Subject: Robot arm for our loading and fettling cells

Hello,

We run machine-loading and casting-fettling cells on our customers' sites and are paid by the finished part, so every repair is at our cost. We need a floor-mounted six-axis robot arm, 400 a year. The control cabinet is a separate order.

The arm must carry 80 kg, gripper included, and reach 2,200 mm from the centre of its base to the centre of its wrist. The load's centre of mass can lie 150 mm in front of the tool face and 100 mm off its axis. Machines stand all round, so the arm must turn 180° either way from straight ahead. We need at least 110°/s on the three main axes and 170°/s on the three wrist axes, and a return to a taught point within ±0.1 mm.

It bolts with M16 anchors to a floor plate 650 mm wide and 850 mm long, and its base must stay inside that, apart from the cabinet's plugs. Our fork-lifts limit the arm to 800 kg. Our gripper plates have ten M8 screws at even steps and two opposite 8 mm pins, all on a 125 mm circle. The gripper needs a 26-core signal line and two 10 mm air lines, available on the forearm.

The shops are dusty and coolant splashes about, so we ask for IP54. If the power fails, the arm must hold its load. If the control fails, no axis may twist its cables off.

Our fitters must be able to change any motor without parting the arm's links, and to change the grease with the arm bolted down. We would like to stock few kinds of spare.

We are aiming at €18,000 for the arm at this volume.

Regards,
Head of Cell Operations

---

**What 80 kg asks at full stretch**

The load weighs 785 N. The tool face lies 165 mm beyond the wrist centre and the load another 150 mm, so the wrist sees a lever of 315 mm ahead and 100 mm aside. That is 331 mm, or 260 N m. The shoulder, J2, is the hard axis, because it also lifts the arm itself.

**Dividing the 2,200 mm**

| Choice | Taken | Alternative | Why it loses |
|---|---|---|---|
| Shoulder position | 300 mm ahead of J1 | On the J1 axis | Adds 300 mm to J2's lever: 785 × 0.3 = 235 N m from the load alone |
| J2 support | Lower arm beside one cheek | Fork with two cheeks | A second bearing and a closed-in arm; even with the wrist turned sideways, the load lies 433 mm from the reducer's output face, 340 N m of static tilt against 11,000 allowed |
| J2 weight | Carried by the motor | Spring or gas balancer | One more wearing part to buy, lift and repair |
| J5 motor | In the forearm, with a belt | On the J5 axis | The motor is 253 mm long and would stand out sideways at the wrist |

The lower arm is 900 mm long. The forearm runs 980 mm, on a line 200 mm above the elbow axis, a diagonal of 1,000 mm. Together: 300 + 900 + 1,000 = 2,200 mm.

**Six drives against their loads**

Repeatability calls for little play and stiff joints, so every axis has a bought two-stage cycloidal reducer, whose main bearings also carry the joint. J4's come nearest to their limit, with a tilt of 819 N m from the load alone, of 1,764 allowed; the links' weight and hard stops must still be added. Ratings are the lower of reducer and motor, with 85% efficiency. Link weights are estimates.

| Axis | Ratio | Holding torque, N m | Rated / peak, N m | Motor at full speed |
|---|---|---|---|---|
| J1 | 138 | none | 3,136 / 7,840 | 2,990 rpm at 130°/s |
| J2 | 160 | 1,750 load + about 2,500 links | 4,760 / 11,968 | 2,987 rpm at 112°/s |
| J3 | 141 | 1,045 load + about 550 links | 1,960 / 4,900 | 2,914 rpm at 124°/s |
| J4 | 79.5 | about 270 | 338 / 1,014 | 2,969 rpm at 224°/s |
| J5 | 94.5 | about 270 | 402 / 1,030 | 2,993 rpm at 190°/s |
| J6 | 63 | 78 | 214 / 612 | 2,993 rpm at 285°/s |

The motors may run at 3,000 rpm, so the ratios use nearly all their speed. J1 has only inertia to move: about 1,000 kg m² at full stretch, so its peak torque, if the motor holds it up to full speed, reaches 130°/s in about 0.3 s.

J1 and J2 use one kind of motor, of 5.5 kW, and J4 and J5 another, of 1.6 kW. Six positions need four kinds of spare motor. Each motor has a spring-applied brake.

Links are bolted to the reducers and hold by friction. At J2, fifteen M12 screws of class 12.9 on a 204 mm circle hold 15 × 70 kN × 0.15 × 0.102 m = 16.1 kN m, against a peak of 12.0.

**Turning right round without losing the cables**

J1 and J4 have hollow reducers with a cable tube on the axis, 72 and 39 mm in bore. Their motors must then stand aside, so each drives through a spur pair. At J1 the pair has 0.16 mm of play on a pitch radius of 140 mm. Behind 34.5:1, that is 0.07 mm at full reach.

A fixed stop can't allow 180° both ways, since pin and stop both take up angle. The J1 stop is therefore a dog that swings 30° either way. The motor's peak puts 10,320 N m / 0.258 m = 40 kN on its pin, measured along the pin's path. J2 to J6 have fixed stops at both ends. The arm's own cables end before J6, but the gripper's lines cross it and could be wound up. So a 16 mm pin in the rim of the tool flange meets a lug cast on the wrist body, 163° either way. The motor's full peak of 643 N m and the load's 78 put 721 N m / 0.086 m = 8.4 kN on them, which bends the hardened pin to about 180 MPa and the lug to about 60.

The harness loops past J2 and J3 outside the arm. It gives the forearm one 26-pin socket and two 10 mm air couplings.

**A belt to the wrist**

The J5 motor lies across the forearm. A 20 mm toothed belt drives the reducer through pulleys of 24 and 36 teeth. At peak it pulls 15 N m / 30.6 mm = 490 N, against 620 allowed. A jack screw tensions it. The J6 motor sits on its own axis behind the wrist.

**Iron near the floor, aluminium beyond J4**

A kilogram in the forearm loads J2 at about 1.6 m. The same shape in iron weighs about 2.6 times as much, so the forearm and wrist are aluminium. For 400 a year, sand-casting patterns cost far less than dies, and they form hollow links without the cutting and welding of a fabrication.

| Pieces | Material | Process and what it asks |
|---|---|---|
| Base, J1 ring, turret, lower arm, elbow housing | Ductile iron | Sand cast, milled; draft, cores, walls of about 15 mm in the base and 12 in the lower arm |
| Forearm, wrist body, belt and hub covers | Aluminium A356 | Sand cast, milled; forearm walls mostly 8 to 9 mm, thicker at the root and beside the J5 reducer |
| Pinions, centre gears, J5 shaft | 16MnCr5 | Turned, case hardened, ground; gears hobbed |
| Cable tubes, tool flange | Steel C45 | Turned; seal tracks hardened and ground, flange nickel plated |
| J4 ring | Aluminium 6061-T6 | Turned, milled, drilled |
| Stop pins, dog | 42CrMo4 | Turned or laser cut, hardened and tempered |
| Stop blocks, jack block | Steel S235 | Sawn from bar, milled, drilled |
| Brackets, plates | Steel S235 | Laser cut, some bent |
| Access lid | Aluminium 5052 | Laser cut |
| Gaskets, buffer pads, grommet | NBR | Laser cut from sheet |
| Encoder battery case, board | ABS V0, FR4 | Moulded; bought-in board work |

Motors, reducers, bearings, seals, belt, pulleys and connectors are bought.

**Feet on a narrow plate**

The feet lie on the diagonals. They reach 349 mm from the axis, yet the base is only 546 mm wide. J2's peak of 12.0 kN m, and nearly 8 kN of weight and thrust 300 mm ahead of J1, make an overturning peak of about 14 kN m. Across 0.4 m between front and rear feet, it puts 35 kN on six M16 anchors, or about 6 kN each. With the arm over one foot, the three opposite take about 8 kN each.

**Building it and opening it again**

Assembly runs upward: base and J1 reducer, turret, J2, lower arm, elbow, forearm, wrist, tool flange, then covers, harness and connector plate. The J1 and J4 motors come out with their pinions, and those of J2, J3 and J6 with their reducers' input gears. The J5 motor comes out sideways on its plate, once cover and belt are off. Each reducer has two grease plugs, one on either side, so that fresh grease passes through it.

**Check against the brief**

| Target | Verdict |
|---|---|
| 80 kg, 150 mm ahead and 100 mm aside | Met for holding still. J2 needs 4,250 N m at full level stretch. A ratio of 141 would give 4,195, about 1% too little, so it has 160: 35 × 160 × 0.85 = 4,760 N m, still at 112°/s. Peak and weight then put (11,968 + 4,250) N m / 0.199 m = 82 kN on J2's rear stop. Its pin bends to about 300 MPa, under half its yield, but the lower arm's lug and the gusset behind the front stop block must still be worked out for such a blow |
| Reach 2,200 mm | Met: 2,200 mm |
| 180° either way | Met: with the dog swung 30°, the pin stops just beyond 180° |
| 110 and 170°/s | Met by the gearing: slowest 112°/s, at J2, and 190°/s. To be tested when lifting 80 kg at full stretch, as the three big motors are rated at 1,500 rpm. J2's must then give 31 N m at 2,987 rpm, or 9.8 kW against 5.5 rated: unless its torque curve allows that, it needs a bigger motor |
| ±0.1 mm | To be tested |
| Plate 650 × 850 mm, M16 | Met: 546 × 722 mm with sockets, 18 mm holes |
| 800 kg | Met: 713 kg |
| Gripper plate, signal and air lines | Met: ten M8 threads and two 8 mm pin holes on 125 mm; 26 pins and two 10 mm couplings on the forearm |
| IP54 | To be tested on the whole arm. Reducers, belt case and connector plate have seals or gaskets. The forearm's access lid and user plate have none, and its end toward the wrist is open, so what is live in there is closed by itself: the 26-pin socket has a potted back, and J5's motor and plugs are to IP54. The other five motors, out in the splash, are ordered alike. The slit grommet in J1's tube doesn't seal the base, where the power connector's back is open: that back must be potted or the tube sealed |
| Holds its load without power | To be tested; every motor has a brake, but its torque isn't specified yet. J2's must hold at least 4,250 / 160 = 27 N m |
| Cables safe if the control fails | Not shown yet: all six axes have stops at both ends, but J1's pin is too weak (see below). To be tested once it is mended. J6's leave it 160° either way in use, and the gripper's lines need slack for that |
| Motors changed without parting links | Met for all six; the arm must be propped first, as each brake comes out with its motor |
| Grease changed in place | Met; at J2 and J3 a hub cover comes off first |
| Few kinds of spare | Partly met: four kinds of motor, but six kinds of reducer. J5 and J6 both use 63:1: would you take a wider, heavier wrist so that they share one? |
| 400 a year | Sand castings and general machining suit it |
| €18,000 | Not costed; quotes must settle it. Served by sand castings, no balancer and shared motors |

Trade-offs that remain:

- J2 has only about 12% in reserve at full stretch, 4,760 against 4,250 N m, and the link weights are estimates, to be replaced by the model's before release.
- The J1 stop pin is meant to bend in a hard crash and be replaced, but the motor's peak alone bends it. Square to the dog's slanting flank it takes about 50 kN, 51 mm from its socket: about 800 MPa, against a yield of about 750. It must be thicker, and sized for the arm's blow at 130°/s, about 2.6 kJ.
- No joint has an encoder on its output, so accuracy rests on the reducers.
- The screws between forearm and J4 are reached only through the forearm, with a long driver and the J5 motor out.
- The forearm's clamp pads are thicker than the walls behind them, so the foundry must chill them.

The model below can't be released before J1's stop pin is strengthened and the lug and the gusset of J2's stops are worked out, and has no strengthening for any of them yet; the shared reducer can wait for your answer.

design.py (build123d, millimetres) builds the pieces and their assembly, and ends with product, the parts list, where each made piece names the folder of its shop programs. Its other words: bodies: what moves as one, the first standing still; joins: how the copies of a body hold; joints: a tree, each at 0 in the pose drawn; stops: copies that meet at the end of a range; couples: gears, screws, belts and cables; followers: pushed along until they touch; cables: drawn only; order: each copy with the way it comes from, and how far; show: about six seconds of the product at work; stands: false if it is held, hung or bolted down; mounted: what a wall, door or bench holds; pushed: stays until it is moved on; yearly: how many are made in a year; spec: the ratings, loads, sizes and flows of such a product; drives: what moves each axis; tools: tool points with their payload. Part 1 of 5:

FILE: design.py
"""Six-axis industrial robot arm: 80 kg payload, 2200 mm reach."""

import functools
import math
from collections import namedtuple

from build123d import *


# ---------------------------------------------------------------- skeleton
SHOULDER_X, SHOULDER_Z = 300, 565  # J2, from the foot of J1
ARM_LENGTH = 900  # J2 to J3
ELBOW_OFFSET = 200  # J3 to the line of J4
FOREARM_LENGTH = 980  # along J4 to the wrist centre
WRIST_LENGTH = 165  # wrist centre to the face of the flange
LEAN, RISE, ROLL, DIP = 8.8, 10.4, -6.6, 77.6

# ---------------------------------------------------------------- standards
PITCH = {3: 0.5, 4: 0.7, 5: 0.8, 6: 1, 8: 1.25, 10: 1.5, 12: 1.75, 16: 2}
TAP_DRILL = {3: 2.5, 4: 3.3, 5: 4.2, 6: 5, 8: 6.8, 10: 8.5, 12: 10.2, 16: 14}
CLEARANCE = {3: 3.4, 4: 4.5, 5: 5.5, 6: 6.6, 8: 9, 10: 11, 12: 13}  # ISO 273; M12 takes the fine series, so that the heads don't sink into the iron
COUNTERBORE = {4: 8, 5: 10, 6: 11, 8: 15, 10: 18, 12: 20}
CAP_HEAD = {3: (5.5, 2.5), 4: (7, 3), 5: (8.5, 4), 6: (10, 5), 8: (13, 6), 10: (16, 8), 12: (18, 10)}  # ISO 4762: head, key
WASHER, WASHER_SEAT = {6: (12, 1.6), 8: (16, 1.6)}, 17  # the captive washers of ISO 10644, and the counterbore for M8 in aluminium
# DIN 6885: width, depth in shaft, in hub. The thin sleeves of 60 and 100 take smaller keys than their diameters would
KEYWAY = {14: (5, 3, 2.3), 17: (5, 3, 2.3), 19: (6, 3.5, 2.8), 35: (10, 5, 3.3), 60: (6, 3.5, 2.8), 100: (10, 5, 3.3)}
DRILL_POINT, JIG_POINT = 140, 118
DRAFT = 1.5
LEAD_IN = 0.8
RAMP, RAMP_ANGLE = 1.2, 30  # the lead-in of a bore that an O-ring slides into
MARK = 3  # width of the zero marks
TOOLING_HOLE, TOOLING_SINK, TOOLING_DEPTH = 7.5, 14.5, 6  # for the mill's fixing screws and their heads
PILOT_PLAY, WIDE_PLAY = 0.04, 0.12  # on the diameter of a spigot; the wide one where no gear is centred by it
PRESS = 0.08  # on the diameter of a pressed shaft
BEARING_PRESS, BEARING_PLAY = 0.02, 0.03  # on the diameter of a bearing's housing: N7 where it is fixed, H7 where it floats
Diamond = namedtuple("Diamond", "piece size length shank head proud grams")  # a locating pin: its shank is s6, for a press fit in H7, and its head is relieved to two lands
LINK_PIN, FLANGE_PIN = Diamond("Dowel 10x20", 10, 20, 10.03, 9.9, 8, 10), Diamond("Diamond dowel 6x12", 6, 12, 6.025, 5.94, 5, 2.2)
CORD, GROOVE_W, GROOVE_DEPTH = 2.5, 3.4, 1.9  # O-rings and their grooves
STRETCH = 0.02  # of an O-ring round a reducer's case
PLUG_THREAD, PLUG_LENGTH, PLUG_TAPPED = 8, 8, 14  # grease plugs DIN 906 M8x1, whose taper seals them; it is drawn straight


def ring_of(circle, angles):
    """Points on a bolt circle: so many at even steps, or at the angles listed."""
    if isinstance(angles, int):
        angles = [(k + 0.5) * 360 / angles for k in range(angles)]
    return [(circle / 2 * math.cos(math.radians(a)), circle / 2 * math.sin(math.radians(a))) for a in angles]


def in_groups(count, step, middles=(90, 210, 330)):
    return tuple(middle + (k - (count - 1) / 2) * step for middle in middles for k in range(count))


def corners_of(width, height):
    return [(x * width / 2, y * height / 2) for x, y in ((1, 1), (-1, 1), (-1, -1), (1, -1))]


def facing(way, x=0, y=0, z=0):
    """The plane through a point that looks along an axis; its own y points up, unless it lies level."""
    normal, across = {"+x": ((1, 0, 0), (0, 1, 0)), "-x": ((-1, 0, 0), (0, -1, 0)), "+y": ((0, 1, 0), (-1, 0, 0)),
                      "-y": ((0, -1, 0), (1, 0, 0)), "+z": ((0, 0, 1), (1, 0, 0)), "-z": ((0, 0, -1), (1, 0, 0))}[way]
    return Plane((x, y, z), across, normal)


def radial(radius, angle, z):
    """The plane on a cylinder about z that looks outward."""
    return Plane(Rot(0, 0, angle) * facing("+x", radius, 0, z).location)


def moved(plane, x=0, y=0, z=0, turn=0):
    """A plane shifted along its own axes and turned about its normal."""
    return Plane(plane.location * Location((x, y, z), (0, 0, turn)))


# ---------------------------------------------------------------- bought drives
class Reducer(namedtuple("Reducer", "ratio torque moment length head hub race body flange flange_at flange_t tapped case_screw case_circle case_count "
                                    "screw circle angles dowel dowel_angle bore gear kg")):
    """Two-stage cycloidal reducer of the RV kind. z = 0 is the face of its carrier, and the unit lies below it."""

    head_t = property(lambda r: round(0.22 * r.length))
    seat = property(lambda r: -r.flange_at - r.flange_t)  # the face of the case flange that bears on the housing
    case_holes = property(lambda r: ring_of(r.case_circle, r.case_count))
    holes = property(lambda r: ring_of(r.circle, r.angles))
    dowel_hole = property(lambda r: ring_of(r.circle, [r.dowel_angle]))


# Catalogue sizes, rated torques and allowed tilting moments of the classes 320C, 500N, 200E, 50C, 42N and 25N
R1 = Reducer(34.5, 3136, 20580, 130, 352, 296, 338, 360, 432, 54, 16, False, 12, 410, 16, 12, 326, in_groups(3, 10, (50, 140, 230, 320)), 10, 0, 86, 106, 72)
R2 = Reducer(160, 4900, 11000, 135, 250, 216, 252, 272, 322, 84, 28, True, 12, 296, 16, 12, 204, in_groups(5, 17), 10, 30, 54, 36, 50)
R3 = Reducer(141, 1960, 3920, 110, 206, 176, 210, 226, 272, 54, 24, True, 12, 249, 12, 12, 168, in_groups(4, 20), 10, 30, 54, 32, 28)
R4 = Reducer(23.5, 490, 1764, 72, 160, 140, 168, 180, 222, 19, 16, False, 8, 202, 12, 8, 96, 8, 6, 270, 64, 62, 14.6)
R5 = Reducer(63, 412, 1660, 62, 112, 92, 116, 128, 154, 40, 12, False, 6, 141, 12, 8, 74, in_groups(5, 28, (90, 270)), 6, 180, 26, 16, 5.5)
R6 = Reducer(63, 245, 784, 62, 100, 82, 103, 113, 133, 40, 12, False, 5, 123, 12, 8, 72, 8, 6, 0, 18, 16, 4)
REDUCER_PEAK = 2.5  # times the rated torque, in starting and stopping


class Motor(namedtuple("Motor", "name label torque peak frame stack diagonal length cap cap_length plug_at spigot circle screw flange_t shaft shaft_length kg")):
    """Servo motor with brake and encoder. z = 0 is its mounting face, and the shaft points to +z."""

    holes = property(lambda m: ring_of(m.circle, 4))
    end_screw = property(lambda m: 8 if m.shaft > 20 else 6)
    key_length = property(lambda m: 63 if m.shaft > 20 else 25)
    # A wide flange has an O-ring in its face. A narrow one has no room there: its ring lies on the floor of the spigot's recess
    wide = property(lambda m: m.frame > m.spigot + 20)
    ring = property(lambda m: m.spigot + 6 if m.wide else m.spigot - CORD)
    recess = property(lambda m: SPIGOT_H + (1 if m.wide else GROOVE_DEPTH))


M180 = Motor("Motor 180", "frame 180, 400 V 21 A 5.5 kW at 1500 rpm", 35, 88, 180, 180, 233, 268, 92, 46, 188, 114.3, 200, 12, 18, 35, 79, 32)
M180S = Motor("Motor 180S", "frame 180 short, 400 V 12 A 3 kW at 1500 rpm", 19, 48, 180, 180, 233, 191, 92, 46, 110, 114.3, 200, 12, 18, 35, 79, 21)
M100 = Motor("Motor 100", "frame 100, 400 V 4.7 A 1.6 kW at 3000 rpm", 5, 15, 100, 100, 134, 175, 78, 34, 0, 95, 115, 8, 10, 19, 35, 6.5)
M86 = Motor("Motor 86", "frame 86 on flange 100, 400 V 3.2 A 1 kW at 2500 rpm", 4, 12, 100, 86, 134, 148, 81, 33, 0, 95, 115, 8, 10, 19, 35, 4.6)
M86_SHIELD = 76  # length of its front shield
PLUG_BOX, PLUG_BOX_H = 54, 33  # on the side of the big motors
SHAFT_SHOULDER = 5  # from a motor's face
SPIGOT_H = 3
TOP_RPM, EFFICIENCY = 3000, 0.85

Gears = namedtuple("Gears", "module pinion wheel width")
G1, G4 = Gears(2.5, 28, 112, 25), Gears(1.5, 26, 88, 18)  # spur stages of J1 and J4
BACKLASH = 0.08  # off each tooth
J1_CENTRES, J4_CENTRES = (g.module * (g.pinion + g.wheel) / 2 for g in (G1, G4))
# HTD 8M: the motor's peak torque pulls with 490 N, and the belt is allowed 620
BELT_PITCH, BELT_W, BELT_TEETH, MOTOR_PULLEY, INPUT_PULLEY = 8, 20, 83, 24, 36
BELT_CENTRES = 211.45

Bearing = namedtuple("Bearing", "kind name bore outside width grams")
B1, B4 = Bearing("deep groove", "61820", 100, 125, 13, 310), Bearing("deep groove", "61812", 60, 78, 10, 110)
B5 = Bearing("sealed double-row angular contact", "3003", 17, 35, 14, 55)
ABUTMENT, RING_RELIEF = {B1: 113, B4: 70}, 2  # a shoulder or hub of this diameter meets only its own ring, and a seat's floor stands so far off the inner one
Wave = namedtuple("Wave", "outside bore t waves height free newtons")  # a spring washer behind a floating bearing
W1, W4 = Wave(124, 115, 0.9, 5, 3, 6, 300), Wave(77, 70, 0.6, 5, 2, 3.5, 150)
CIRCLIP_T, CIRCLIP_GROOVE, CIRCLIP_SLOT, CIRCLIP_EDGE = 1.5, 37, 1.6, 3  # DIN 472 for a bore of 35
Seal = namedtuple("Seal", "shaft outside width grams")
S1, S2, S4, S5, S6 = Seal(80, 100, 10, 55), Seal(50, 72, 8, 32), Seal(45, 62, 8, 24), Seal(22, 32, 7, 7), Seal(28, 40, 7, 9)

# ---------------------------------------------------------------- base and J1
BASE_H, BASE_TOP_R, BASE_FOOT_R, BASE_WALL = 198, 227, 234, 15
SKIRT_R, SKIRT_T = 254, 11
FOOT_TIP, FOOT_W, FOOT_T = 349, 164, 35
FOOT_HOLES, FOOT_HOLE_D, FOOT_PIN = [(282, -30), (282, 30), (323, 0)], 18, (282, 0)
RIB_AT, RIB_T, RIB_TOP, RIB_TOE = 73, 17, 157, 264
BOX_BACK, BOX_FRONT, BOX_W, BOX_NECK, BOX_H = -416, -350, 304, 220, 147
BOX_MOUTH_W, BOX_MOUTH_H = 244, 98
PLATE_W, PLATE_H, PLATE_T, GASKET_T = 286, 136, 4, 2
PLATE_HOLES = [(x, y) for x in (-134, -45, 45, 134) for y in (-60, 60)]
POST_BACK, POST_STEP, POST_FRONT, POST_W, POST_FRONT_W, POST_LOW, POST_TOP = -368, -345, -281, 90, 150, 214, 247
# The pin swings the dog aside, and stops just beyond 180 degrees either way. The tip reaches inside the pin's path, so that the returning pin meets it from the side
DOG_X, DOG_LENGTH, DOG_HEEL, DOG_TIP, DOG_SWING = -324, 90, 16, 6, 30
DOG_PLATE, DOG_T = 20, 19.5  # the dog is faced, so that no plate is thick enough for its screw's head to clamp it
DOG_POCKET, DOG_ROOM, DOG_PLAY = DOG_PLATE, 40, 0.8  # the pocket's depth, and the room round the heel
DOG_PIVOT, PIVOT_LENGTH, PIVOT_THREAD, PIVOT_TIP = 20, 50, 16, 22  # shoulder screw ISO 7379
RIB_X, RIB_Z, EARTH_X, EARTH_Z = -300, 36, -352, 111  # seats for the harness's bracket and the earth screw, which face the mouth of the box
RING_D, RING_H, RING_FLOOR, NOTCH_R, NOTCH_OUT, NOTCH_IN = 446, 65, 40, 191, 64, 30
J1_Z = 268
J1_WELL, WELL_FLOOR = 134, 18  # level and thickness of the floor of the reducer's grease well

# ---------------------------------------------------------------- turret and J2
NECK_R, DRUM_R, DRUM_LOW, DRUM_TOP, DISH_R, DISH_Z = 204, 244, 290, 365, 224, 347
LUG_X, LUG_W, LUG_Y, LUG_LOW, LUG_TOP = 97, 36, 254, 298, 358
CHEEK_R, CHEEK_IN, CHEEK_OUT, CHEEK_BOSS = 175, -28, 58, 70
WEB_Y = 52  # inner face of the rear web, which passes behind the cable tube
GUSSET_Y = -104
STOP_PIN_X, STOP_PIN_LOW, STOP_PIN_TOP, STOP_PIN_RIM = 258, 220, 288, 6
STOP_PIN_BOSS, STOP_PIN_RIB, STOP_PIN_SCREW, STOP_PIN_HEAD, STOP_SLEEVE_T = 62, 52, 10, 11, 5


class StopPin(namedtuple("StopPin", "name core proud rim socket screw_length")):
    """A pin in a socket of the turret. z = 0 is its tip. Its buffer sleeve is stretched on."""

    length = property(lambda p: p.proud + p.socket)
    ground = property(lambda p: p.core - PILOT_PLAY)
    tapped = property(lambda p: STOP_PIN_HEAD + p.screw_length - p.length + 3)
    sleeve = property(lambda p: (p.core + 2 * STOP_SLEEVE_T, p.core - 1, p.proud - p.rim - 1))


P1 = StopPin("Stop", 32, STOP_PIN_TOP - STOP_PIN_LOW, STOP_PIN_RIM, 80, 160)
# J2's is short and has no rim, so that the lug meets only the sleeve, near the cheek. It bears the peak torque and the loaded arm's weight, 82 kN
P2 = StopPin("J2 stop", 40, 40, 0, 66, 110)
J2_PIN = (-199, -2)  # from J2: the lower arm's lug meets it just beyond the backward limit
J1_MOTOR_Z, J1_GEAR_Z, J1_GEAR_ROOM = 372, 295, 296
TUBE_TOP, TUBE_COLLAR_Z = 358, 342
BRACKET_Z = 369
J2_Y, J3_Y = -102, -84  # carrier faces
PILOT = 4
CASE_GRIP = {R2: 32, R3: 50}  # the wall that the J2 and J3 case screws pass

# ---------------------------------------------------------------- lower arm
ARM_BOW, ARM_PARTING, ARM_WALL = 74, -156, 11
# At even steps along the bow: half width, outer face, inner face, outer and inner edge radius
ARM_ROWS = [(147, -174, -112, 3, 3), (143, -176, -112, 7, 5), (129, -191, -112, 16, 10), (110, -222, -117, 25, 16),
            (97, -248, -123, 30, 21), (93, -259, -127, 32, 23), (94, -259, -129, 32, 23), (103, -243, -129, 28, 20),
            (118, -211, -129, 19, 11), (126, -183, -129, 8, 5), (128, -174, -129, 3, 3)]
Hub = namedtuple("Hub", "skirt skirt_end pocket nose_at nose cover floor boss_angle")
LOW_HUB, TOP_HUB = Hub(145, -22, 133, 140, 70, 129, -122, 274), Hub(125, -34, 115, 116, 62, 111, -110, 33)
COVER_Y, HUB_COVER_T, RELIEF_T, COVER_BOSS = -137, 4, 2, 28
J3_MARK, TAIL_NOSE = 38, 80  # degrees above the forearm's line: the zero marks, and the elbow's nose that meets the rear buffer
J3_BACK = TAIL_NOSE + 168.4  # the face of the lug that carries this buffer
J2_LUG, J2_LUG_AT, J2_LUG_END = (48, 94, 12), (4, 170), -34  # grows out of the skirt, meets both stops of J2, and has its zero mark
ARM_PADS = [(-57, -233, 235, 11), (-55, -257, 677, -7)]  # place and turn of the user's pads
PAD_W, PAD_H, PAD_HOLES = 72, 20, 50
POCKET_BRACKETS = [(-46, -156, 173, 193), (-46, -156, 754, -14)]  # place and turn

# ---------------------------------------------------------------- elbow, J3 and J4
ELBOW_R, ELBOW_IN, ELBOW_OUT, J3_MOTOR_Y = 149, -39, 84, 58
BARREL_R, BARREL_FRONT, HUB_CLEAR = 121, 263, 138
J4_X, J4_MOTOR_X, J4_MOTOR_ANGLE, J4_GEAR_X, J4_GEAR_ROOM = 268, 135, 36, 162, 142
TOP_POSTS, TOP_POST_Z = (116, 186), 170
SIDE_PLATE_X, SIDE_PLATE_Y, SIDE_PLATE, SIDE_PLATE_HOLES = 134, -123, (46, 56, 2), corners_of(30, 40)
# The apron that flares from the J3 disc to the front of the barrel: height, front, near side, far side
APRON_ROWS = [(-56, 130, -33, 79), (-8, 153, -36, 81), (40, 176, -52, 82), (88, 211, -78, 82), (136, 256, -101, 83)]
SCOOPS = [[(152, 8, 9), (280, 0), (280, -100), (180, -38, 40)], [(152, 18, 9), (182, 60, 30), (280, 68), (280, 10)]]  # in the plan, each side of a rib
SADDLE_SLOPE = 32  # the cable bracket's pad leans toward the lower arm

# ---------------------------------------------------------------- forearm and J5
ROOT_X, ROOT_T, FOREARM_WALL = 295, 20, 8
ROOT_HOLES, ROOT_DOWEL, ROOT_PILOT = ring_of(216, 12), ring_of(216, [270]), 160
TUBE_ROWS = [(305, 93), (360, 92), (415, 86), (470, 77), (525, 70), (580, 68), (635, 68)]  # x, radius
LID_SLOPE, LID_X, LID_Y = 18, 574, -141
# Where the tube flares into the side beam: x, inner side, half height, edge radius
FLARE_ROWS = [(392, 0, 38, 12), (480, 30, 52, 19), (568, 62, 64, 24), (656, 69, 69, 22), (744, 69, 72, 16), (832, 69, 76, 12)]
MOUTH = [(590, 72), (818, -107)]  # the slanting end of the tube
BEAM_IN, BEAM_OUT, BEAM_BACK_X, BEAM_BACK_R, BEAM_FRONT_R, BEAM_RIM = -107, -180, 737, 76, 89, 13
BELT_FLOOR, BELT_Y = -152, -180.5
COVER_H, COVER_WALL = 17, 4
COVER_SCREWS_X = (839, 905)
CLAMP_PAD_AT = (712, -60)  # the pads for the user's clamps, above and below
LID, LID_HOLES = (120, 68, 2), corners_of(102, 50)
J5_Y = -76
J5_BEARING_Y, J5_BOSS_H = BELT_FLOOR + 2, B5.width + CIRCLIP_SLOT + CIRCLIP_EDGE  # the shoulder that the bearing stops on, and its boss from there
J5_MOTOR_X = FOREARM_LENGTH - BELT_CENTRES
MOTOR_PLATE_T, MOTOR_PLATE_SLOTS, BELT_TAKE_UP = 10, [(-61, 13), (-61, -13), (66, 46), (66, -46)], 4
MOTOR_PLATE_FRONT, JACK_X, JACK_BLOCK, JACK_HOLES, JACK_Z, JACK_LENGTH = 79, 92, (12, 36, 12), [(0, -12), (0, 12)], 6, 25  # the screw that tensions the belt
# Two buttresses cast on the side beam, each with a buffer pad, stop the wrist's lug just beyond the limits; the drive's peak torque puts 10 kN on them
J5_STOP_ANGLE, J5_STOP_IN, J5_STOP_OUT, J5_STOP_H, J5_STOP_FOOT, J5_STOP_TOP = 125.5, 95, 113, 25, 42, 20
J5_BUFFER = (18, 19, 5)
J5_TAB_Y = -101  # the face of the mastering tab, which the wrist's lugs pass over
USER_PLATE, USER_PLATE_HOLES, USER_SADDLE = (100, 76, 3), corners_of(88, 64), (-120, 24)  # its front end carries a cable saddle

# ---------------------------------------------------------------- wrist and J6
WRIST_R, WRIST_RING_Y, WRIST_BACK_Y, CUP_R = 85, -90, -56, 77.5
# The bend from the J5 ring to the J6 cup: inner and outer point in the plan, half height
WRIST_ROWS = [((83, -91), (-83, -91), 83), ((90, -84), (-44, -34), 82), ((99, -79), (20, 34), 80), ((111, -76), (111, 76), 76)]
WRIST_LUG_W, WRIST_LUG_ROOT, WRIST_LUG_END, WRIST_LUG_DRAFT = 32, -60, J5_TAB_Y + 2, 6
J6_MOTOR_X, J6_X = 40, 75
FLANGE_T, FLANGE_CIRCLE, FLANGE_RECESS = 38, 125, (45, 5)
FLANGE_CLOCK = 57
CASE_DOWEL = ring_of(R6.case_circle, [90])  # clocks the flange on its reducer
WRIST_PAD_Y, WRIST_PAD_HOLES, WRIST_SADDLE_AT = 72.5, [(-58, 0), (-74, 0)], (48, -12)  # the plate that holds the J6 cables
# A pin in the flange's rim meets a lug on the wrist's cup just beyond the limits of J6; the motor's peak torque and the load put 8.4 kN on them
J6_STOP_PIN, J6_STOP_PROUD, J6_STOP_Z, J6_STOP_ANGLE = (16, 40), 14, 24, 17  # the angle lies between pin and lug when they meet
J6_STOP_ROOT, J6_STOP_LOW, J6_STOP_TOP, J6_STOP_BACK, J6_STOP_END = 72, 80, 95, 80, 158

# ---------------------------------------------------------------- cable brackets
SHEET_T, BEND_R = 3, 3
FOOT_HOLES_LONG, FOOT_HOLES_SHORT = ([(-x, 0), (x, 0)] for x in (40, 22))
Saddle = namedtuple("Saddle", "piece d span grams")
SADDLE, SMALL_SADDLE = Saddle("Cable saddle", 32, 52, 22), Saddle("Small cable saddle", 14, 34, 11)
SADDLE_W, SADDLE_T = 16, 1.5
BRACKET_HOLES = [(-SADDLE.span / 2, 0), (SADDLE.span / 2, 0)]

ARM = Pos(SHOULDER_X, 0, SHOULDER_Z) * Rot(0, -LEAN, 0)
ELBOW = Pos((ARM * Pos(0, 0, ARM_LENGTH)).position) * Rot(0, -RISE, 0)
FOREARM = ELBOW * Pos(0, 0, ELBOW_OFFSET) * Rot(ROLL, 0, 0)
WRIST = FOREARM * Pos(FOREARM_LENGTH, 0, 0) * Rot(0, DIP, 0)

J1 = facing("+z", z=J1_Z)
J1_MOTOR = facing("-z", 0, J1_CENTRES, J1_MOTOR_Z)
J2_TURRET, J2_ARM = facing("-y", SHOULDER_X, J2_Y, SHOULDER_Z), facing("-y", y=J2_Y)
J2_MOTOR = moved(facing("-y", SHOULDER_X, CHEEK_BOSS, SHOULDER_Z), turn=-90)
J3_ARM, J3_ELBOW = moved(facing("-y", 0, J3_Y, ARM_LENGTH), turn=60), facing("-y", y=J3_Y)
J3_MOTOR = facing("-y", y=J3_MOTOR_Y)
J4_ELBOW, J4_FOREARM = facing("+x", J4_X, 0, ELBOW_OFFSET), facing("+x", J4_X)
J4_MOTOR = moved(moved(facing("+x", J4_MOTOR_X, 0, ELBOW_OFFSET), turn=J4_MOTOR_ANGLE), x=J4_CENTRES, turn=180)
J5_FOREARM, J5_WRIST = facing("+y", FOREARM_LENGTH, J5_Y), facing("+y", y=J5_Y)
J5_MOTOR = facing("-y", J5_MOTOR_X, BELT_FLOOR)
J5_MOTOR_CASE = moved(J5_MOTOR, turn=180)  # its plugs look toward the elbow
J6 = facing("-x", J6_X)
J6_MOTOR = facing("+x", J6_MOTOR_X)

J1_DRAIN = facing("+y", 0, BASE_TOP_R + 3, J1_WELL + 3)
BASE_EARTH, BASE_BRACKET = facing("-x", EARTH_X, 0, EARTH_Z), facing("-x", RIB_X, 0, RIB_Z)
BOX_FACE = facing("-x", BOX_BACK, 0, BOX_H / 2)
TURRET_BRACKET = moved(facing("+z", -32, -188, BRACKET_Z), turn=180)
REAR_BRACKET = moved(facing("+z", -180, -102, BRACKET_Z), turn=90)
STOP_BLOCK = facing("-y", SHOULDER_X + 15, CHEEK_IN - 4, SHOULDER_Z - 193)
PAD_PLANES, POCKET_PLANES = ([moved(facing("-y", x, y, z), turn=turn) for x, y, z, turn in places] for places in (ARM_PADS, POCKET_BRACKETS))
ARM_EARTH = moved(POCKET_PLANES[0], -56, 44, POCKET_BRACKETS[0][1] - COVER_Y + 3)  # on the floor of the lower pocket
SIDE_PAD = facing("-y", SIDE_PLATE_X, SIDE_PLATE_Y, ELBOW_OFFSET)
SADDLE_PAD = Plane(Pos(0, 0, ELBOW_OFFSET) * Rot(SADDLE_SLOPE, 0, 0) * Pos(208, 0, BARREL_R + 11) * Rot(0, 0, 90))
TAIL_PAD = moved(facing("+z", 22, 0, ELBOW_R + 13), turn=90)
USER_PAD = facing("+y", 530, 77)
LID_FACE = Plane(Pos(LID_X, LID_Y, 0) * Rot(0, 0, -LID_SLOPE) * Rot(90, 0, 0))
BEAM_FACE = facing("-y", y=BEAM_OUT)
WRIST_PAD = facing("+y", y=WRIST_PAD_Y)


# ---------------------------------------------------------------- features
def outline(points):
    """A face from its corners, (x, y) or (x, y, radius)."""
    spots, edges, bends = [Vector(*p[:2]) for p in points], [], []
    for k, (here, corner) in enumerate(zip(spots, points)):
        back, on = (spots[k - 1] - here).normalized(), (spots[(k + 1) % len(spots)] - here).normalized()
        half, radius = math.radians(back.get_angle(on)) / 2, corner[2] if len(corner) > 2 else 0
        leg = radius / math.tan(half) if radius else 0
        crown = here + (back + on).normalized() * (radius / math.sin(half) - radius) if radius else None
        bends.append((here + back * leg, crown, here + on * leg))
    for (start, crown, end), following in zip(bends, bends[1:] + bends[:1]):
        if crown is not None:
            edges.append(Edge.make_three_point_arc(start, crown, end))
        if (following[0] - end).length > 1e-6:
            edges.append(Edge.make_line(end, following[0]))
    face = Face(Wire(edges))
    return face if face.normal_at().Z > 0 else -face


def panel(width, height, radius=0, x=0, y=0):
    return outline([(x + u, y + v, radius) for u, v in corners_of(width, height)])


def disc(diameter, x=0, y=0):
    return Face(Wire.make_circle(diameter / 2, Plane((x, y, 0))))


def oval(x0, r0, x1, r1):
    """Two circles on the x axis and the tangents between them."""
    s = (r0 - r1) / (x1 - x0)
    c = math.sqrt(1 - s * s)
    a, b, d, e = (x0 + r0 * s, r0 * c), (x0 + r0 * s, -r0 * c), (x1 + r1 * s, -r1 * c), (x1 + r1 * s, r1 * c)
    return Face(Wire([Edge.make_three_point_arc(a, (x0 - r0, 0), b), Edge.make_line(b, d), Edge.make_three_point_arc(d, (x1 + r1, 0), e), Edge.make_line(e, a)]))


def prism(plane, face, start, end, draft=0, edge=0, mode=Mode.ADD):
    """Extrudes a face along the plane's normal. It narrows toward its end by the draft, and may be rounded there."""
    way = plane.z_dir * math.copysign(1, end - start)
    section = plane.offset(start) * (face if end > start else -face)
    solid = Solid.extrude_taper(section, way * abs(end - start), draft) if draft else Solid.extrude(section, way * abs(end - start))
    if edge:
        solid = solid.fillet(edge, solid.faces().sort_by(Axis((0, 0, 0), way))[-1].edges())
    add(solid, mode=mode)


def round_solid(plane, profile):
    """The solid that a profile of (radius, z) corners makes about the plane's normal."""
    section = Plane(plane.origin, plane.x_dir, -plane.y_dir) * outline(profile)
    return Solid.revolve(section, 360, Axis(plane.origin, plane.z_dir))


def turned(plane, profile, at=((0, 0),), mode=Mode.ADD):
    add([round_solid(moved(plane, x, y), profile) for x, y in at], mode=mode)


def rod(plane, diameter, start, end, at=((0, 0),), bore=0, mode=Mode.ADD):
    turned(plane, [(bore / 2, start), (diameter / 2, start), (diameter / 2, end), (bore / 2, end)], at, mode)


def boss(plane, diameter, start, end, at=((0, 0),), draft=3, edge=2):
    """A cast boss that has the diameter at its end."""
    root = diameter / 2 + abs(end - start) * math.tan(math.radians(draft))
    turned(plane, [(0, start), (root, start), (diameter / 2, end, edge), (0, end)], at)


def blend(piece, radius, where=lambda point: True):
    """Rounds the edges in which the last feature meets the piece."""
    fillet([edge for edge in piece.edges(Select.NEW) if where(edge @ 0.5)], radius)


# What is machined on a casting. Levels are measured along the plane's normal, and the tool comes from the side of the mouth.
Flat = namedtuple("Flat", "name plane face level way", defaults=(0, 1))  # a face that the casting has stock on
Seat = namedtuple("Seat", "name plane d mouth floor lead cored angle", defaults=(0, False, 45))  # a round bore or recess, and its lead-in
Groove = namedtuple("Groove", "name plane d mouth floor")  # in the wall of a bore
Recess = namedtuple("Recess", "name plane face mouth floor")
Holes = namedtuple("Holes", "name plane at kind size mouth floor")  # kind: drill, tap, plug (a passage with a fine thread), ream, counterbore, sink (by a jig drill)


def hole_sizes(holes):
    """Diameter and depth of the drill, which runs on past a thread or a reamed seat."""
    depth = abs(holes.mouth - holes.floor)
    if holes.kind == "tap":
        return TAP_DRILL[holes.size], depth + 2 * PITCH[holes.size]
    if holes.kind == "ream":
        return holes.size - 0.2, depth + 1.5
    return holes.size - (holes.kind == "plug"), depth


def machine(cuts):
    """Takes the bores, recesses and holes of a list out of the piece."""
    seats, drilled = [], []
    for cut in cuts:
        if isinstance(cut, Flat):
            continue
        way = math.copysign(1, cut.mouth - cut.floor)
        over = cut.mouth + way
        if isinstance(cut, Seat):
            r = cut.d / 2
            mouth = [(r, cut.mouth - way * cut.lead / math.tan(math.radians(cut.angle))), (r + cut.lead, cut.mouth), (r + cut.lead, over)] if cut.lead else [(r, over)]
            seats.append(round_solid(cut.plane, [(0, cut.floor), (r, cut.floor), *mouth, (0, over)]))
        elif isinstance(cut, Groove):
            drilled.append(round_solid(cut.plane, [(0, cut.floor), (cut.d / 2, cut.floor), (cut.d / 2, cut.mouth), (0, cut.mouth)]))
        elif isinstance(cut, Recess):
            seats.append(Solid.extrude(cut.plane.offset(cut.floor) * cut.face, cut.plane.z_dir * (over - cut.floor)))
        else:
            drill, depth = hole_sizes(cut)
            r, bottom = cut.size / 2, cut.mouth - way * depth
            point = [(0, bottom - way * drill / 2 / math.tan(math.radians((JIG_POINT if cut.kind in ("sink", "plug") else DRILL_POINT) / 2))), (drill / 2, bottom)]
            step = cut.mouth - way * PLUG_TAPPED if cut.kind == "plug" else cut.floor
            profile = {"drill": point, "sink": point, "counterbore": [(0, bottom), (r, bottom)]}.get(cut.kind, [*point, (drill / 2, step), (r, step)])
            drilled += [round_solid(moved(cut.plane, x, y), [*profile, (r, over), (0, over)]) for x, y in cut.at]
    for tools in (seats, drilled):
        if tools:
            add(tools, mode=Mode.SUBTRACT)


# ---------------------------------------------------------------- base
FEET = [moved(Plane.XY, turn=45 + 90 * k) for k in range(4)]


def foot_outline(half, tip):
    return outline([(190, -half), (tip - 46, -half, 25), (tip, -30, 45), (tip, 30, 45), (tip - 46, half, 25), (190, half)])


@functools.cache
def base_skin():
    with BuildPart() as base:
        turned(Plane.XY, [(0, 0), (BASE_FOOT_R, 0), (BASE_TOP_R, BASE_H), (0, BASE_H)])
        add([Solid.make_loft([(foot.offset(z) * panel(toe - 190, t, 5, (toe + 190) / 2, side)).outer_wire() for z, toe, t in ((FOOT_T - 8, RIB_TOE + 1, RIB_T), (RIB_TOP + 22, 211, RIB_T - 6))])
             for foot in FEET for side in (-RIB_AT, RIB_AT)])
        blend(base, 3, lambda p: p.Z > FOOT_T)
        for foot in FEET:
            prism(foot, foot_outline(FOOT_W / 2 + 2, FOOT_TIP), 0, FOOT_T, 2, edge=3)
        turned(Plane.XY, [(0, 0), (SKIRT_R, 0), (SKIRT_R - 0.4, SKIRT_T, 3), (BASE_FOOT_R - 0.6, SKIRT_T + 1, 8), (BASE_FOOT_R - 3, SKIRT_T + 16), (0, SKIRT_T + 16)])
        box = [(-180, BOX_NECK / 2), (BOX_FRONT + 42, BOX_NECK / 2, 12), (BOX_FRONT, BOX_W / 2, 12), (BOX_BACK - 10, BOX_W / 2)]
        prism(Plane.XY, outline(box + [(x, -y, *r) for x, y, *r in box[::-1]]), 0, BOX_H, DRAFT, edge=5)
        for side in (-1, 1):  # pads for the user's cable clamps
            prism(Plane.XY, panel(40, 26, 5, BOX_BACK + 27, side * 116), BOX_H - 2, BOX_H + 7, 5, edge=1.5)
            blend(base, 2)
        for back, top in ((POST_BACK, POST_LOW), (POST_STEP, POST_TOP)):  # the post of the J1 stop
            narrow = top > POST_LOW
            post = [(POST_FRONT - narrow, POST_FRONT_W / 2 - narrow, 6), (back + narrow, POST_W / 2 - narrow, 6)]
            prism(Plane.XY, outline(post + [(x, -y, r) for x, y, r in post[::-1]]), BOX_H - 2, top, DRAFT, edge=2)
        split(bisect_by=facing("+x", BOX_BACK))
    return base.part


@functools.cache
def base_room():
    """The cable room under the reducer's well, and the way to the connector plate."""
    with BuildPart() as room:
        well, inside = R1.body / 2 + BASE_WALL - 1, BASE_TOP_R - BASE_WALL
        turned(Plane.XY, [(0, -10), (inside + 7, -10), (inside + 1, BASE_H - 36, 7), (well, BASE_H - 36, 7), (well - 2, J1_WELL - WELL_FLOOR, 15), (0, J1_WELL - WELL_FLOOR)])
        prism(J1_DRAIN, panel(24, 50, 8, 0, 11), -46, 0, mode=Mode.SUBTRACT)  # carries the drain across the room
        way = [(-170, BOX_NECK / 2 - 16), (BOX_FRONT + 34, BOX_NECK / 2 - 16, 20), (BOX_FRONT - 4, BOX_MOUTH_W / 2, 12), (BOX_BACK - 10, BOX_MOUTH_W / 2)]
        low = (BOX_H - BOX_MOUTH_H) / 2
        with BuildPart() as tunnel:
            prism(Plane.XY, outline(way + [(x, -y, *r) for x, y, *r in way[::-1]]), low, low + BOX_MOUTH_H)
            fillet([e for e in tunnel.edges() if e.bounding_box().size.Z < 0.01 and abs(e.center().Y) > 1], 8)
        prism(Plane.XY, panel(22, 112, 4, RIB_X + 11), low - 1, RIB_Z + 9, mode=Mode.SUBTRACT)
        prism(Plane.XY, panel(22, 20, 3, EARTH_X + 11), low + BOX_MOUTH_H + 1, EARTH_Z - 8, mode=Mode.SUBTRACT)
    return room.part


def fitting(name, plane, d, wide):
    """Name, plane and diameter of the seat for a bought spigot."""
    return (f"{name} H9", plane, d + WIDE_PLAY - PILOT_PLAY) if wide else (f"{name} H7", plane, d)


def case_cuts(name, plane, r, mouth, floor, back=None, wide=False):
    """Recess, spigot bore and screw holes for a reducer's case, in a housing whose face is at the level mouth. A tapped case is screwed on from the back."""
    seats = [*[Seat(f"{name} flange recess", plane, r.flange + 2, mouth, r.seat, LEAD_IN * (not r.tapped), True)] * (mouth > r.seat),
             Seat(*fitting(f"{name} spigot bore", plane, r.body, wide), r.seat, floor, RAMP, True, RAMP_ANGLE)]
    if r.tapped:
        return seats + [Holes(f"{name} case screws", plane, r.case_holes, "drill", CLEARANCE[r.case_screw], r.seat, case_screw_z(r) - 2),
                        Holes(f"{name} case screw heads", plane, r.case_holes, "counterbore", COUNTERBORE[r.case_screw], back, case_screw_z(r)),
                        Holes("tooling recesses", plane, r.case_holes[::2], "sink", COUNTERBORE[r.case_screw], r.seat, r.seat - TOOLING_DEPTH)]
    return seats + [Holes(f"{name} case screws", plane, r.case_holes, "tap", r.case_screw, r.seat, r.seat - max(2 * r.case_screw, 15))]


def case_screw_z(r):
    """Where the heads of the case screws bear."""
    return r.seat - CASE_GRIP[r] if r.tapped else -r.flange_at


def carrier_cuts(name, plane, r, wall, wide=False):
    """Pilot, screw holes and dowel hole of a link that is bolted to a reducer's carrier."""
    return [Seat(*fitting(f"{name} pilot", plane, r.head, wide), -PILOT, 0, LEAD_IN),
            Holes(f"{name} carrier screws", plane, r.holes, "drill", CLEARANCE[r.screw], 0, wall + 1),
            Holes(f"{name} dowel", plane, r.dowel_hole, "ream", r.dowel, 0, r.dowel + 2)]


def motor_cuts(name, plane, m):
    return [Seat(f"{name} motor spigot H7", plane, m.spigot, 0, m.recess, LEAD_IN),
            Holes(f"{name} motor screws", plane, m.holes, "tap", m.screw, 0, m.screw + 8 + (m is M86))]


def mark(plane, radius, angle, mouth, floor):
    """A notch in the rim, which shows the zero of an axis."""
    return Recess("zero mark", moved(plane, turn=angle), oval(radius, MARK / 2, radius + 6, MARK / 2), mouth, floor)


def scribe(plane, angle, inner, outer, level, way=1):
    """A radial groove in a face, which shows the zero of an axis."""
    return Recess("zero mark", moved(plane, turn=angle), oval(inner, MARK / 2, outer, MARK / 2), level, level - way * 1.5)


def grease_port(name, plane, at, mouth, floor):
    """Each reducer has one port on its motor's side and one on its output's, so that fresh grease passes right through it."""
    return Holes(f"{name} M8x1", plane, at, "plug", PLUG_THREAD, mouth, floor)


def dog_pocket():
    """A fan between two ears. At each end of its swing the dog's flank lies flat on an ear, which reaches to opposite the stop pin."""
    flank, front = math.radians(DOG_SWING) - math.asin((DOG_HEEL - DOG_TIP) / DOG_LENGTH), POST_FRONT - DOG_X + 13
    half = DOG_HEEL / math.cos(flank) + front * math.tan(flank)
    return outline([(-DOG_HEEL / math.sin(flank), 0, 6), (front, -half, 6), (front, half, 6)])


J1_PLUGS = ring_of(220, [250])
DOG, PIVOT_SEAT = facing("+z", DOG_X, 0, POST_TOP - DOG_POCKET), DOG_T + DOG_PLAY - PIVOT_LENGTH
BASE_CUTS = [
    Flat("mounting face", Plane.XY, None, 0, -1),
    grease_port("J1 drain", J1_DRAIN, [(0, 0)], 0, R1.body / 2 - BASE_TOP_R - 5),
    Holes("bracket screws", BASE_BRACKET, FOOT_HOLES_LONG, "tap", 6, 0, -12),
    Holes("earth screw", BASE_EARTH, [(0, 0)], "tap", 6, 0, -12),
    Flat("ring face", Plane.XY, None, BASE_H),
    mark(Plane.XY, BASE_TOP_R, -90, BASE_H, BASE_H - 8),
    *case_cuts("J1", J1, R1, R1.seat, J1_WELL - J1_Z, wide=True),
    Seat("tube seal bore H8", Plane.XY, S1.outside, J1_WELL, J1_WELL - S1.width - 0.5, LEAD_IN),
    Seat("tube passage", Plane.XY, S1.shaft + 6, J1_WELL - S1.width - 0.5, J1_WELL - WELL_FLOOR - 1, 0, True),
    *[cut for foot in FEET for cut in [Holes("floor bolts", foot, FOOT_HOLES, "drill", FOOT_HOLE_D, FOOT_T, -1)]],
    *[Holes("floor pins", foot, [FOOT_PIN], "ream", 10, FOOT_T, -2) for foot in FEET[::2]],
    Flat("stop post", Plane.XY, None, POST_TOP),
    Recess("stop dog pocket", DOG, dog_pocket(), DOG_POCKET, 0),
    Seat("heel room", DOG, DOG_ROOM, DOG_POCKET, 0),
    Seat("pivot seat H7", DOG, DOG_PIVOT, 0, PIVOT_SEAT, 0.5),
    Holes("pivot thread", DOG, [(0, 0)], "tap", PIVOT_THREAD, PIVOT_SEAT, PIVOT_SEAT - PIVOT_TIP - 3),
    Flat("connector face", BOX_FACE, None),
    Holes("connector plate screws", BOX_FACE, PLATE_HOLES, "tap", 5, 0, -12)]


def make_base():
    with BuildPart() as base:
        add(base_skin())
        add(base_room(), mode=Mode.SUBTRACT)
        machine(BASE_CUTS)
    return base.part


@functools.cache
def j1_ring_skin():
    with BuildPart() as ring:
        turned(Plane.XY, [(0, 0), (RING_D / 2 + 0.6, 0), (RING_D / 2 - 0.6, RING_H), (0, RING_H)])
        notch = outline([(NOTCH_R, NOTCH_IN / 2, 6), (NOTCH_R, -NOTCH_IN / 2, 6), (RING_D / 2 + 4, -NOTCH_OUT / 2 - 4), (RING_D / 2 + 4, NOTCH_OUT / 2 + 4)])
        for x, y in R1.case_holes:
            prism(moved(Plane.XY, turn=math.degrees(math.atan2(y, x))), notch, RING_H + 1, RING_FLOOR, 2, mode=Mode.SUBTRACT)
    return ring.part


RING_SCREW_Z = RING_FLOOR - R1.case_screw - 1

J1_RING_CUTS = [
    Flat("top face", Plane.XY, None, RING_H),
    Holes("screw heads", Plane.XY, R1.case_holes, "counterbore", COUNTERBORE[R1.case_screw], RING_FLOOR, RING_SCREW_Z),
    Holes("case screws", Plane.XY, R1.case_holes, "drill", CLEARANCE[R1.case_screw], RING_SCREW_Z, R1.flange_t - 4),
    Holes("tooling recesses", Plane.XY, R1.case_holes[::2], "sink", TOOLING_SINK, R1.flange_t - 0.5, R1.flange_t + TOOLING_DEPTH - 1.5),
    Flat("underside", Plane.XY, None, 0, -1),
    Seat("case flange recess", Plane.XY, R1.flange + 1, 0, R1.flange_t - 0.5, 0, True),
    Seat(*fitting("case bore", Plane.XY, R1.body, wide=True), R1.flange_t - 0.5, RING_H + 1, LEAD_IN, True)]


def make_j1_ring():
    with BuildPart() as ring:
        add(j1_ring_skin())
        machine(J1_RING_CUTS)
    return ring.part


# ---------------------------------------------------------------- turret
SHOULDER = facing("-y", SHOULDER_X, 0, SHOULDER_Z)  # levels on this plane are -y
STOP_BLOCK_SIZE, STOP_BLOCK_HOLES = (32, 38, 70), [(0, -9), (0, 9)]
CABLE_WINDOW, CABLE_WINDOW_SIZE = facing("+x", 62, 24, 412), (48, 62)  # for the J1 and J2 motor cables
MOTOR_SADDLE = moved(facing("+y", 114, -4, 412), turn=90)  # on the floor of the pocket behind it


def cheek_outline():
    """The shoulder disc, and the sweep that carries it down to the drum."""
    r, floor, back = CHEEK_R, DRUM_LOW + 2 - SHOULDER_Z, 62 - SHOULDER_X
    front, rear = ring_of(2 * r, [-18, 135])
    return Face(Wire([Edge.make_three_point_arc(front, (0, r), rear), Edge.make_line(rear, (back, 8)), Edge.make_line((back, 8), (back, floor)),
                      Edge.make_line((back, floor), (-66, floor)), Edge.make_three_point_arc((-66, floor), (75, -186), front)]))


@functools.cache
def turret_skin():
    with BuildPart() as turret:
        turned(Plane.XY, [(0, J1_Z - PILOT), (NECK_R, J1_Z - PILOT), (NECK_R, DRUM_LOW), (DRUM_R, DRUM_LOW, 4), (DRUM_R, DRUM_TOP, 5),
                          (DISH_R, DRUM_TOP, 4), (DISH_R - 3, DISH_Z, 8), (0, DISH_Z)])
        for way in ("-y", "+y"):  # pads for the fork-lift brackets
            for x in (-LUG_X, LUG_X):
                prism(facing(way), panel(LUG_W + 2, LUG_TOP - LUG_LOW - 4, 8, x, (LUG_LOW + LUG_TOP) / 2), 212, LUG_Y, 2, edge=3)
                blend(turret, 3)
        prism(SHOULDER, cheek_outline(), 0, -CHEEK_IN, DRAFT, edge=3)
        prism(SHOULDER, cheek_outline(), 0, -CHEEK_OUT, DRAFT, edge=9)
        # Rear web, from the rim of the drum up to the shoulder
        web = outline([(-222, DISH_Z - 6), (170, DISH_Z - 6), (170, 656), (62, 566), (-165, 428, 200), (-222, DRUM_TOP + 6)])
        prism(facing("-y"), web, -WEB_Y, -CHEEK_BOSS + 2, DRAFT, edge=4)
        boss(SHOULDER, M180.diagonal + 8, 1 - CHEEK_OUT, -CHEEK_BOSS, draft=10, edge=0)
        # Gusset under the hub, which backs the J2 stop block
        gusset = outline([(-96, -271), (-72, -271, 20), (29, -221, 3), (27, -213, 3), (-3, -215), (-3, -200), (2, -196), (2, -168, 3), (-40, -163, 60), (-78, -149, 4), (-96, -205)])
        prism(SHOULDER, gusset, -CHEEK_IN - 4, -GUSSET_Y, 1)
        prism(SHOULDER, outline([(-62, -252, 4), (-12, -224, 5), (-12, -180, 5), (-44, -176, 4)]), 1 - GUSSET_Y, 10 - CHEEK_IN, 2, mode=Mode.SUBTRACT)
        prism(STOP_BLOCK, panel(40, 48, 3), -8, 0, 3)
        boss(Plane.XY, STOP_PIN_BOSS, STOP_PIN_TOP + 34, STOP_PIN_TOP, [(STOP_PIN_X, 0)], draft=2, edge=0)
        groove = [(NECK_R, STOP_PIN_TOP - 1), (DRUM_R - 17, STOP_PIN_TOP - 1), (DRUM_R - 18, DRUM_LOW + 28, 9), (NECK_R, DRUM_LOW + 28, 9)]
        turned(Plane.XY, groove, mode=Mode.SUBTRACT)  # keeps the drum's wall even
        prism(J1_MOTOR, panel(M180.frame + 6, M180.frame + 6, 20), 0, J1_MOTOR_Z - DRUM_LOW - 42)
        rod(J1_MOTOR, 114, 10, J1_MOTOR_Z - J1_Z)  # houses the pinion
        boss(Plane.XY, 98, DISH_Z - 2, TUBE_TOP - 2)
        for plane, width in ((TURRET_BRACKET, 108), (REAR_BRACKET, 70)):
            prism(plane, panel(width, 30, 6), DISH_Z - BRACKET_Z - 2, 0)  # pads for the cable brackets
        # Lightening pocket behind the cheek, which follows the hub
        hub = [(x, y, 60) for x, y in ring_of(2 * CHEEK_R + 4, [262, 238, 214])]
        prism(SHOULDER, outline([(-218, -214, 12), (-62, -214, 10), (-42, -236, 8), (46, -180, 5), *hub, (-176, -40, 10), (-218, -40, 10)]), -CHEEK_BOSS - 1, 4, 1.5, mode=Mode.SUBTRACT)
        rod(Plane.XY, STOP_PIN_RIB, STOP_PIN_TOP + 30, SHOULDER_Z - CHEEK_R + 10, [(STOP_PIN_X, 0)])  # carries the stop pin's socket across that pocket
        prism(SHOULDER, panel(34, 12, 2, 4, CHEEK_R - 3), 0, -28, DRAFT)  # pad for a spirit level
        prism(facing("-y"), panel(MARK, 20, 1, 0, DRUM_LOW + 12), DRUM_R + 1, DRUM_R - 2, mode=Mode.SUBTRACT)  # zero mark
        prism(CABLE_WINDOW, panel(*CABLE_WINDOW_SIZE, 10), -14, 40, mode=Mode.SUBTRACT)
    return turret.part


def shaft_seal_cuts(name, motor, wall):
    """Seal bore and passage behind a motor that drives its reducer directly."""
    depth = SPIGOT_H + 1 + S2.width + 6
    return [Seat(f"{name} seal bore H8", motor, S2.outside, SPIGOT_H + 1, depth, LEAD_IN), Seat(f"{name} input passage", motor, S2.shaft + 8, depth, wall + 1, 0, True)]


def stop_pin_cuts(joint, p):
    """The socket of a stop pin, which stands along the normal of its seat."""
    return [Seat(f"{joint} stop pin socket H7", PIN_SEATS[joint], p.core, 0, -p.socket, LEAD_IN),
            Holes("stop pin threads", PIN_SEATS[joint], [(0, 0)], "tap", STOP_PIN_SCREW, -p.socket, -p.socket - p.tapped)]


PIN_SEATS = {"J1": facing("-z", STOP_PIN_X, 0, STOP_PIN_TOP), "J2": moved(SHOULDER, *J2_PIN, -CHEEK_IN)}
J1_BEARING_Z = J1_GEAR_Z + G1.width + 4
J1_BOLT_Z = J1_Z + 38
J2_WELL, J2_PLUGS = -R2.length - 3, ring_of(216, [22])
TURRET_CUTS = [
    Flat("underside", J1, None, -PILOT, -1),
    *carrier_cuts("J1", J1, R1, J1_BOLT_Z - J1_Z),
    Seat("gear room", J1, J1_GEAR_ROOM, 0, J1_BEARING_Z - J1_Z, 0, True),
    Seat("floating bearing H7", Plane.XY, B1.outside + BEARING_PLAY, J1_BEARING_Z, J1_BEARING_Z + B1.width + W1.height, LEAD_IN),
    Seat("bearing relief", Plane.XY, ABUTMENT[B1], J1_BEARING_Z + B1.width + W1.height, TUBE_COLLAR_Z),
    Seat("cable tube bore H7", Plane.XY, S1.shaft + 1, TUBE_COLLAR_Z, TUBE_TOP + 1, 0.5, True),
    Flat("J1 motor pad", J1_MOTOR, None, 0, -1),
    Flat("bracket pads", Plane.XY, None, BRACKET_Z),
    *motor_cuts("J1", J1_MOTOR, M180),
    Seat("pinion room", J1_MOTOR, 84, SPIGOT_H + 1, J1_MOTOR_Z - J1_Z - 10, 0, True),
    Holes("carrier screw heads", Plane.XY, R1.holes, "counterbore", COUNTERBORE[R1.screw], J1_MOTOR_Z, J1_BOLT_Z),
    grease_port("J1 filler", Plane.XY, J1_PLUGS, DISH_Z, J1_BEARING_Z - 1),
    Holes("bracket screws", TURRET_BRACKET, FOOT_HOLES_LONG, "tap", 6, 0, -14),
    Holes("rear bracket screws", REAR_BRACKET, FOOT_HOLES_SHORT, "tap", 6, 0, -14),
    Flat("stop pin boss", Plane.XY, disc(60, STOP_PIN_X), STOP_PIN_TOP, -1),
    *stop_pin_cuts("J1", P1),
    *stop_pin_cuts("J2", P2),
    scribe(SHOULDER, 90, R2.flange / 2, CHEEK_R + 2, -CHEEK_IN),
    *case_cuts("J2", J2_TURRET, R2, J2_Y - CHEEK_IN, J2_WELL, J2_Y - CHEEK_BOSS),
    Recess("stop block backing", STOP_BLOCK, panel(21, 56, 10.4, 10.5 - STOP_BLOCK_SIZE[0] / 2, 10), CHEEK_IN - 4 - GUSSET_Y, 0),
    Holes("saddle screws", MOTOR_SADDLE, BRACKET_HOLES, "tap", 5, 0, -13),
    Holes("stop block screws", STOP_BLOCK, STOP_BLOCK_HOLES, "tap", 6, 0, -14),
    Flat("J2 motor boss", J2_MOTOR, None, 0, -1),
    *motor_cuts("J2", J2_MOTOR, M180),
    *shaft_seal_cuts("J2", J2_MOTOR, CHEEK_BOSS - J2_Y + J2_WELL),
    grease_port("J2 grease", J2_MOTOR, J2_PLUGS, 0, CHEEK_BOSS - J2_Y + J2_WELL + 1)]


def make_turret():
    with BuildPart() as turret:
        add(turret_skin())
        machine(TURRET_CUTS)
    return turret.part


# ---------------------------------------------------------------- lower arm
BOW_R = (ARM_LENGTH**2 / 4 + ARM_BOW**2) / (2 * ARM_BOW)
BOW_ANGLE = math.degrees(math.asin(ARM_LENGTH / 2 / BOW_R))


def bow_plane(k):
    """The cross section at row k: x across the arm, y as the arm's, and the normal along the bow."""
    angle = BOW_ANGLE * (2 * k / (len(ARM_ROWS) - 1) - 1)
    return Plane(Pos(BOW_R - ARM_BOW, 0, ARM_LENGTH / 2) * Rot(0, angle, 0) * Pos(-BOW_R, 0, 0))


J3_BACK_LUG = moved(facing("+y", 0, -134, ARM_LENGTH), turn=180 - J3_BACK)


def arm_side(half, outer, inner, outer_r, inner_r):
    slope = math.tan(math.radians(DRAFT))
    return [(half - slope * (ARM_PARTING - outer), outer, outer_r), (half, ARM_PARTING), (half - slope * (inner - ARM_PARTING), inner, inner_r)]


@functools.cache
def lower_arm_skin():
    with BuildPart() as arm:
        sides = [arm_side(*row) for row in ARM_ROWS]
        loft([bow_plane(k) * outline(side + [(-x, y, *r) for x, y, *r in side[::-1]]) for k, side in enumerate(sides)])
        for k, way, hub in ((0, 1, LOW_HUB), (len(ARM_ROWS) - 1, -1, TOP_HUB)):
            plane, (_, outer, inner, *_) = bow_plane(k), ARM_ROWS[k]
            revolve(plane * outline([(0, outer), *sides[k], (0, inner)]), Axis(plane.origin, (0, way, 0)), 180)
            turned(facing("+y", z=plane.origin.Z), [(0, inner - 6), (hub.skirt, inner - 6), (hub.skirt - 2, hub.skirt_end), (0, hub.skirt_end)])
        for plane in PAD_PLANES:
            prism(plane, panel(PAD_W + 8, PAD_H + 8, 7), -40, 0, 6)
            blend(arm, 4)
        # Lugs that meet the J2 and J3 stops
        prism(facing("+y"), panel(*J2_LUG, *J2_LUG_AT), -125, J2_LUG_END, DRAFT, edge=5)
        blend(arm, 5)
        prism(moved(facing("+y", z=ARM_LENGTH), turn=166), panel(40, 56, 6, 0, 145), -140, -72, DRAFT, edge=3)
        prism(J3_BACK_LUG, panel(46, 36, 5, 140, -18), 0, 78, DRAFT, edge=3)
        # Mastering tab for J3
        prism(moved(facing("+y", z=ARM_LENGTH), turn=90 - J3_MARK), panel(22, 26, 6, 0, 132), ARM_PARTING, -124, DRAFT, edge=3)
    return arm.part


@functools.cache
def lower_arm_room():
    """The two pockets, and the cable way that joins them."""
    with BuildPart() as room:
        sections = []
        for k in (1.62, *range(2, len(ARM_ROWS) - 2), 8.55):
            half, outer, inner, outer_r, inner_r = (a + (b - a) * (k % 1) for a, b in zip(ARM_ROWS[int(k)], ARM_ROWS[int(k) + 1]))
            half, outer, inner = half - ARM_WALL - 1, outer + ARM_WALL + 1, inner - ARM_WALL
            sections.append(bow_plane(k) * outline([(x * half, y, r) for x, y, r in ((1, outer, max(outer_r - 8, 8)), (1, inner, 12), (-1, inner, 12), (-1, outer, max(outer_r - 8, 8)))]))
        loft(sections)
        for z, turn, hub in ((0, 90 + 16, LOW_HUB), (ARM_LENGTH, -90 - 17, TOP_HUB)):
            plane = moved(facing("-y", z=z), turn=turn)
            prism(plane, oval(0, hub.pocket + 4, hub.nose_at, hub.nose + 4), 270, 3 - COVER_Y, 2, edge=3)
        for plane in POCKET_PLANES:  # bosses for the cable brackets
            prism(plane, panel(72, 22, 8), -50, 0, 3, mode=Mode.SUBTRACT)
    return room.part


def hub_cover_holes(hub):
    return ring_of(2 * hub.cover - 21, [17, 137, 257])


def hub_cuts(name, plane, r, hub, face_y):
    ledge, floor, tooling = face_y - COVER_Y, face_y - hub.floor, ring_of(r.circle, in_groups(2, 22, (30, 150, 270)))
    return [Flat(f"{name} skirt", plane, disc(2 * hub.skirt + 2), face_y - hub.skirt_end, -1),
            Seat(f"{name} reducer room", plane, r.body + 4, face_y - hub.skirt_end, -PILOT, 0, True),
            *carrier_cuts(name, plane, r, floor, wide=True),
            Seat(f"{name} cover ledge", plane, 2 * hub.cover + 3, ledge + 3, ledge),
            Seat(f"{name} screw floor", plane, r.circle + 24, ledge, floor, 0, True),
            Holes("inner tooling recesses", plane, r.holes[::2], "sink", TOOLING_SINK, 0, TOOLING_DEPTH),
            Holes("outer tooling recesses", plane, tooling, "sink", TOOLING_SINK, floor, floor - TOOLING_DEPTH),
            Holes("tooling holes", plane, tooling, "drill", TOOLING_HOLE, floor, -1),
            grease_port(f"{name} grease outlet", plane, [(0, 0)], floor, -1),
            Holes(f"{name} cover screws", plane, hub_cover_holes(hub), "tap", 4, ledge, ledge - 9)]


LOWER_ARM_CUTS = [
    *hub_cuts("J2", J2_ARM, R2, LOW_HUB, J2_Y),
    *hub_cuts("J3", J3_ARM, R3, TOP_HUB, J3_Y),
    scribe(facing("+y"), 90, 167, 219, J2_LUG_END),
    scribe(facing("-y", z=ARM_LENGTH), J3_MARK, 134, 147, -ARM_PARTING),
    Holes("earth screw", ARM_EARTH, [(0, 0)], "tap", 6, 0, -13),
    Recess("gate flat", facing("-y"), panel(76, 30, 11, 0, -LOW_HUB.skirt - 15.5), -ARM_ROWS[0][1], -ARM_ROWS[0][2]),
    *[cut for plane in PAD_PLANES for cut in (Flat("user pad", plane, None), Holes("user pad threads", plane, [(-PAD_HOLES / 2, 0), (PAD_HOLES / 2, 0)], "tap", 6, 0, -10))],
    *[cut for plane in POCKET_PLANES for cut in (Flat("bracket boss", plane, panel(74, 24, 9)), Holes("bracket screws", plane, BRACKET_HOLES, "tap", 6, 0, -14))]]


def make_lower_arm():
    with BuildPart() as arm:
        add(lower_arm_skin())
        add(lower_arm_room(), mode=Mode.SUBTRACT)
        machine(LOWER_ARM_CUTS)
    return arm.part


# ---------------------------------------------------------------- elbow housing
BARREL = facing("+x", 0, 0, ELBOW_OFFSET)
J3_LUG = moved(facing("-y"), turn=16)  # its underside carries the buffer pad


def elbow_outline():
    """The J3 disc, and the neck that rises from it to the barrel."""
    r, top = ELBOW_R, ELBOW_OFFSET - 46
    front, rear = ring_of(2 * r, [0, 84])
    return Face(Wire([Edge.make_three_point_arc(rear, (-r, 0), front), Edge.make_line(front, (r, 70)), Edge.make_tangent_arc((r, 70), (0, 1), (196, top)),
                      Edge.make_line((196, top), (75, top)), Edge.make_line((75, top), rear)]))


def elbow_apron():
    with BuildPart() as apron:
        loft([Plane.XY.offset(z) * outline([(118, -18), (front + 2, near - 2, 3), (front, far, 7), (118, far - 4)]) for z, front, near, far in APRON_ROWS])
        for scoop in SCOOPS:
            prism(Plane.XY, outline(scoop), 0, ELBOW_OFFSET, mode=Mode.SUBTRACT)
    return apron.part
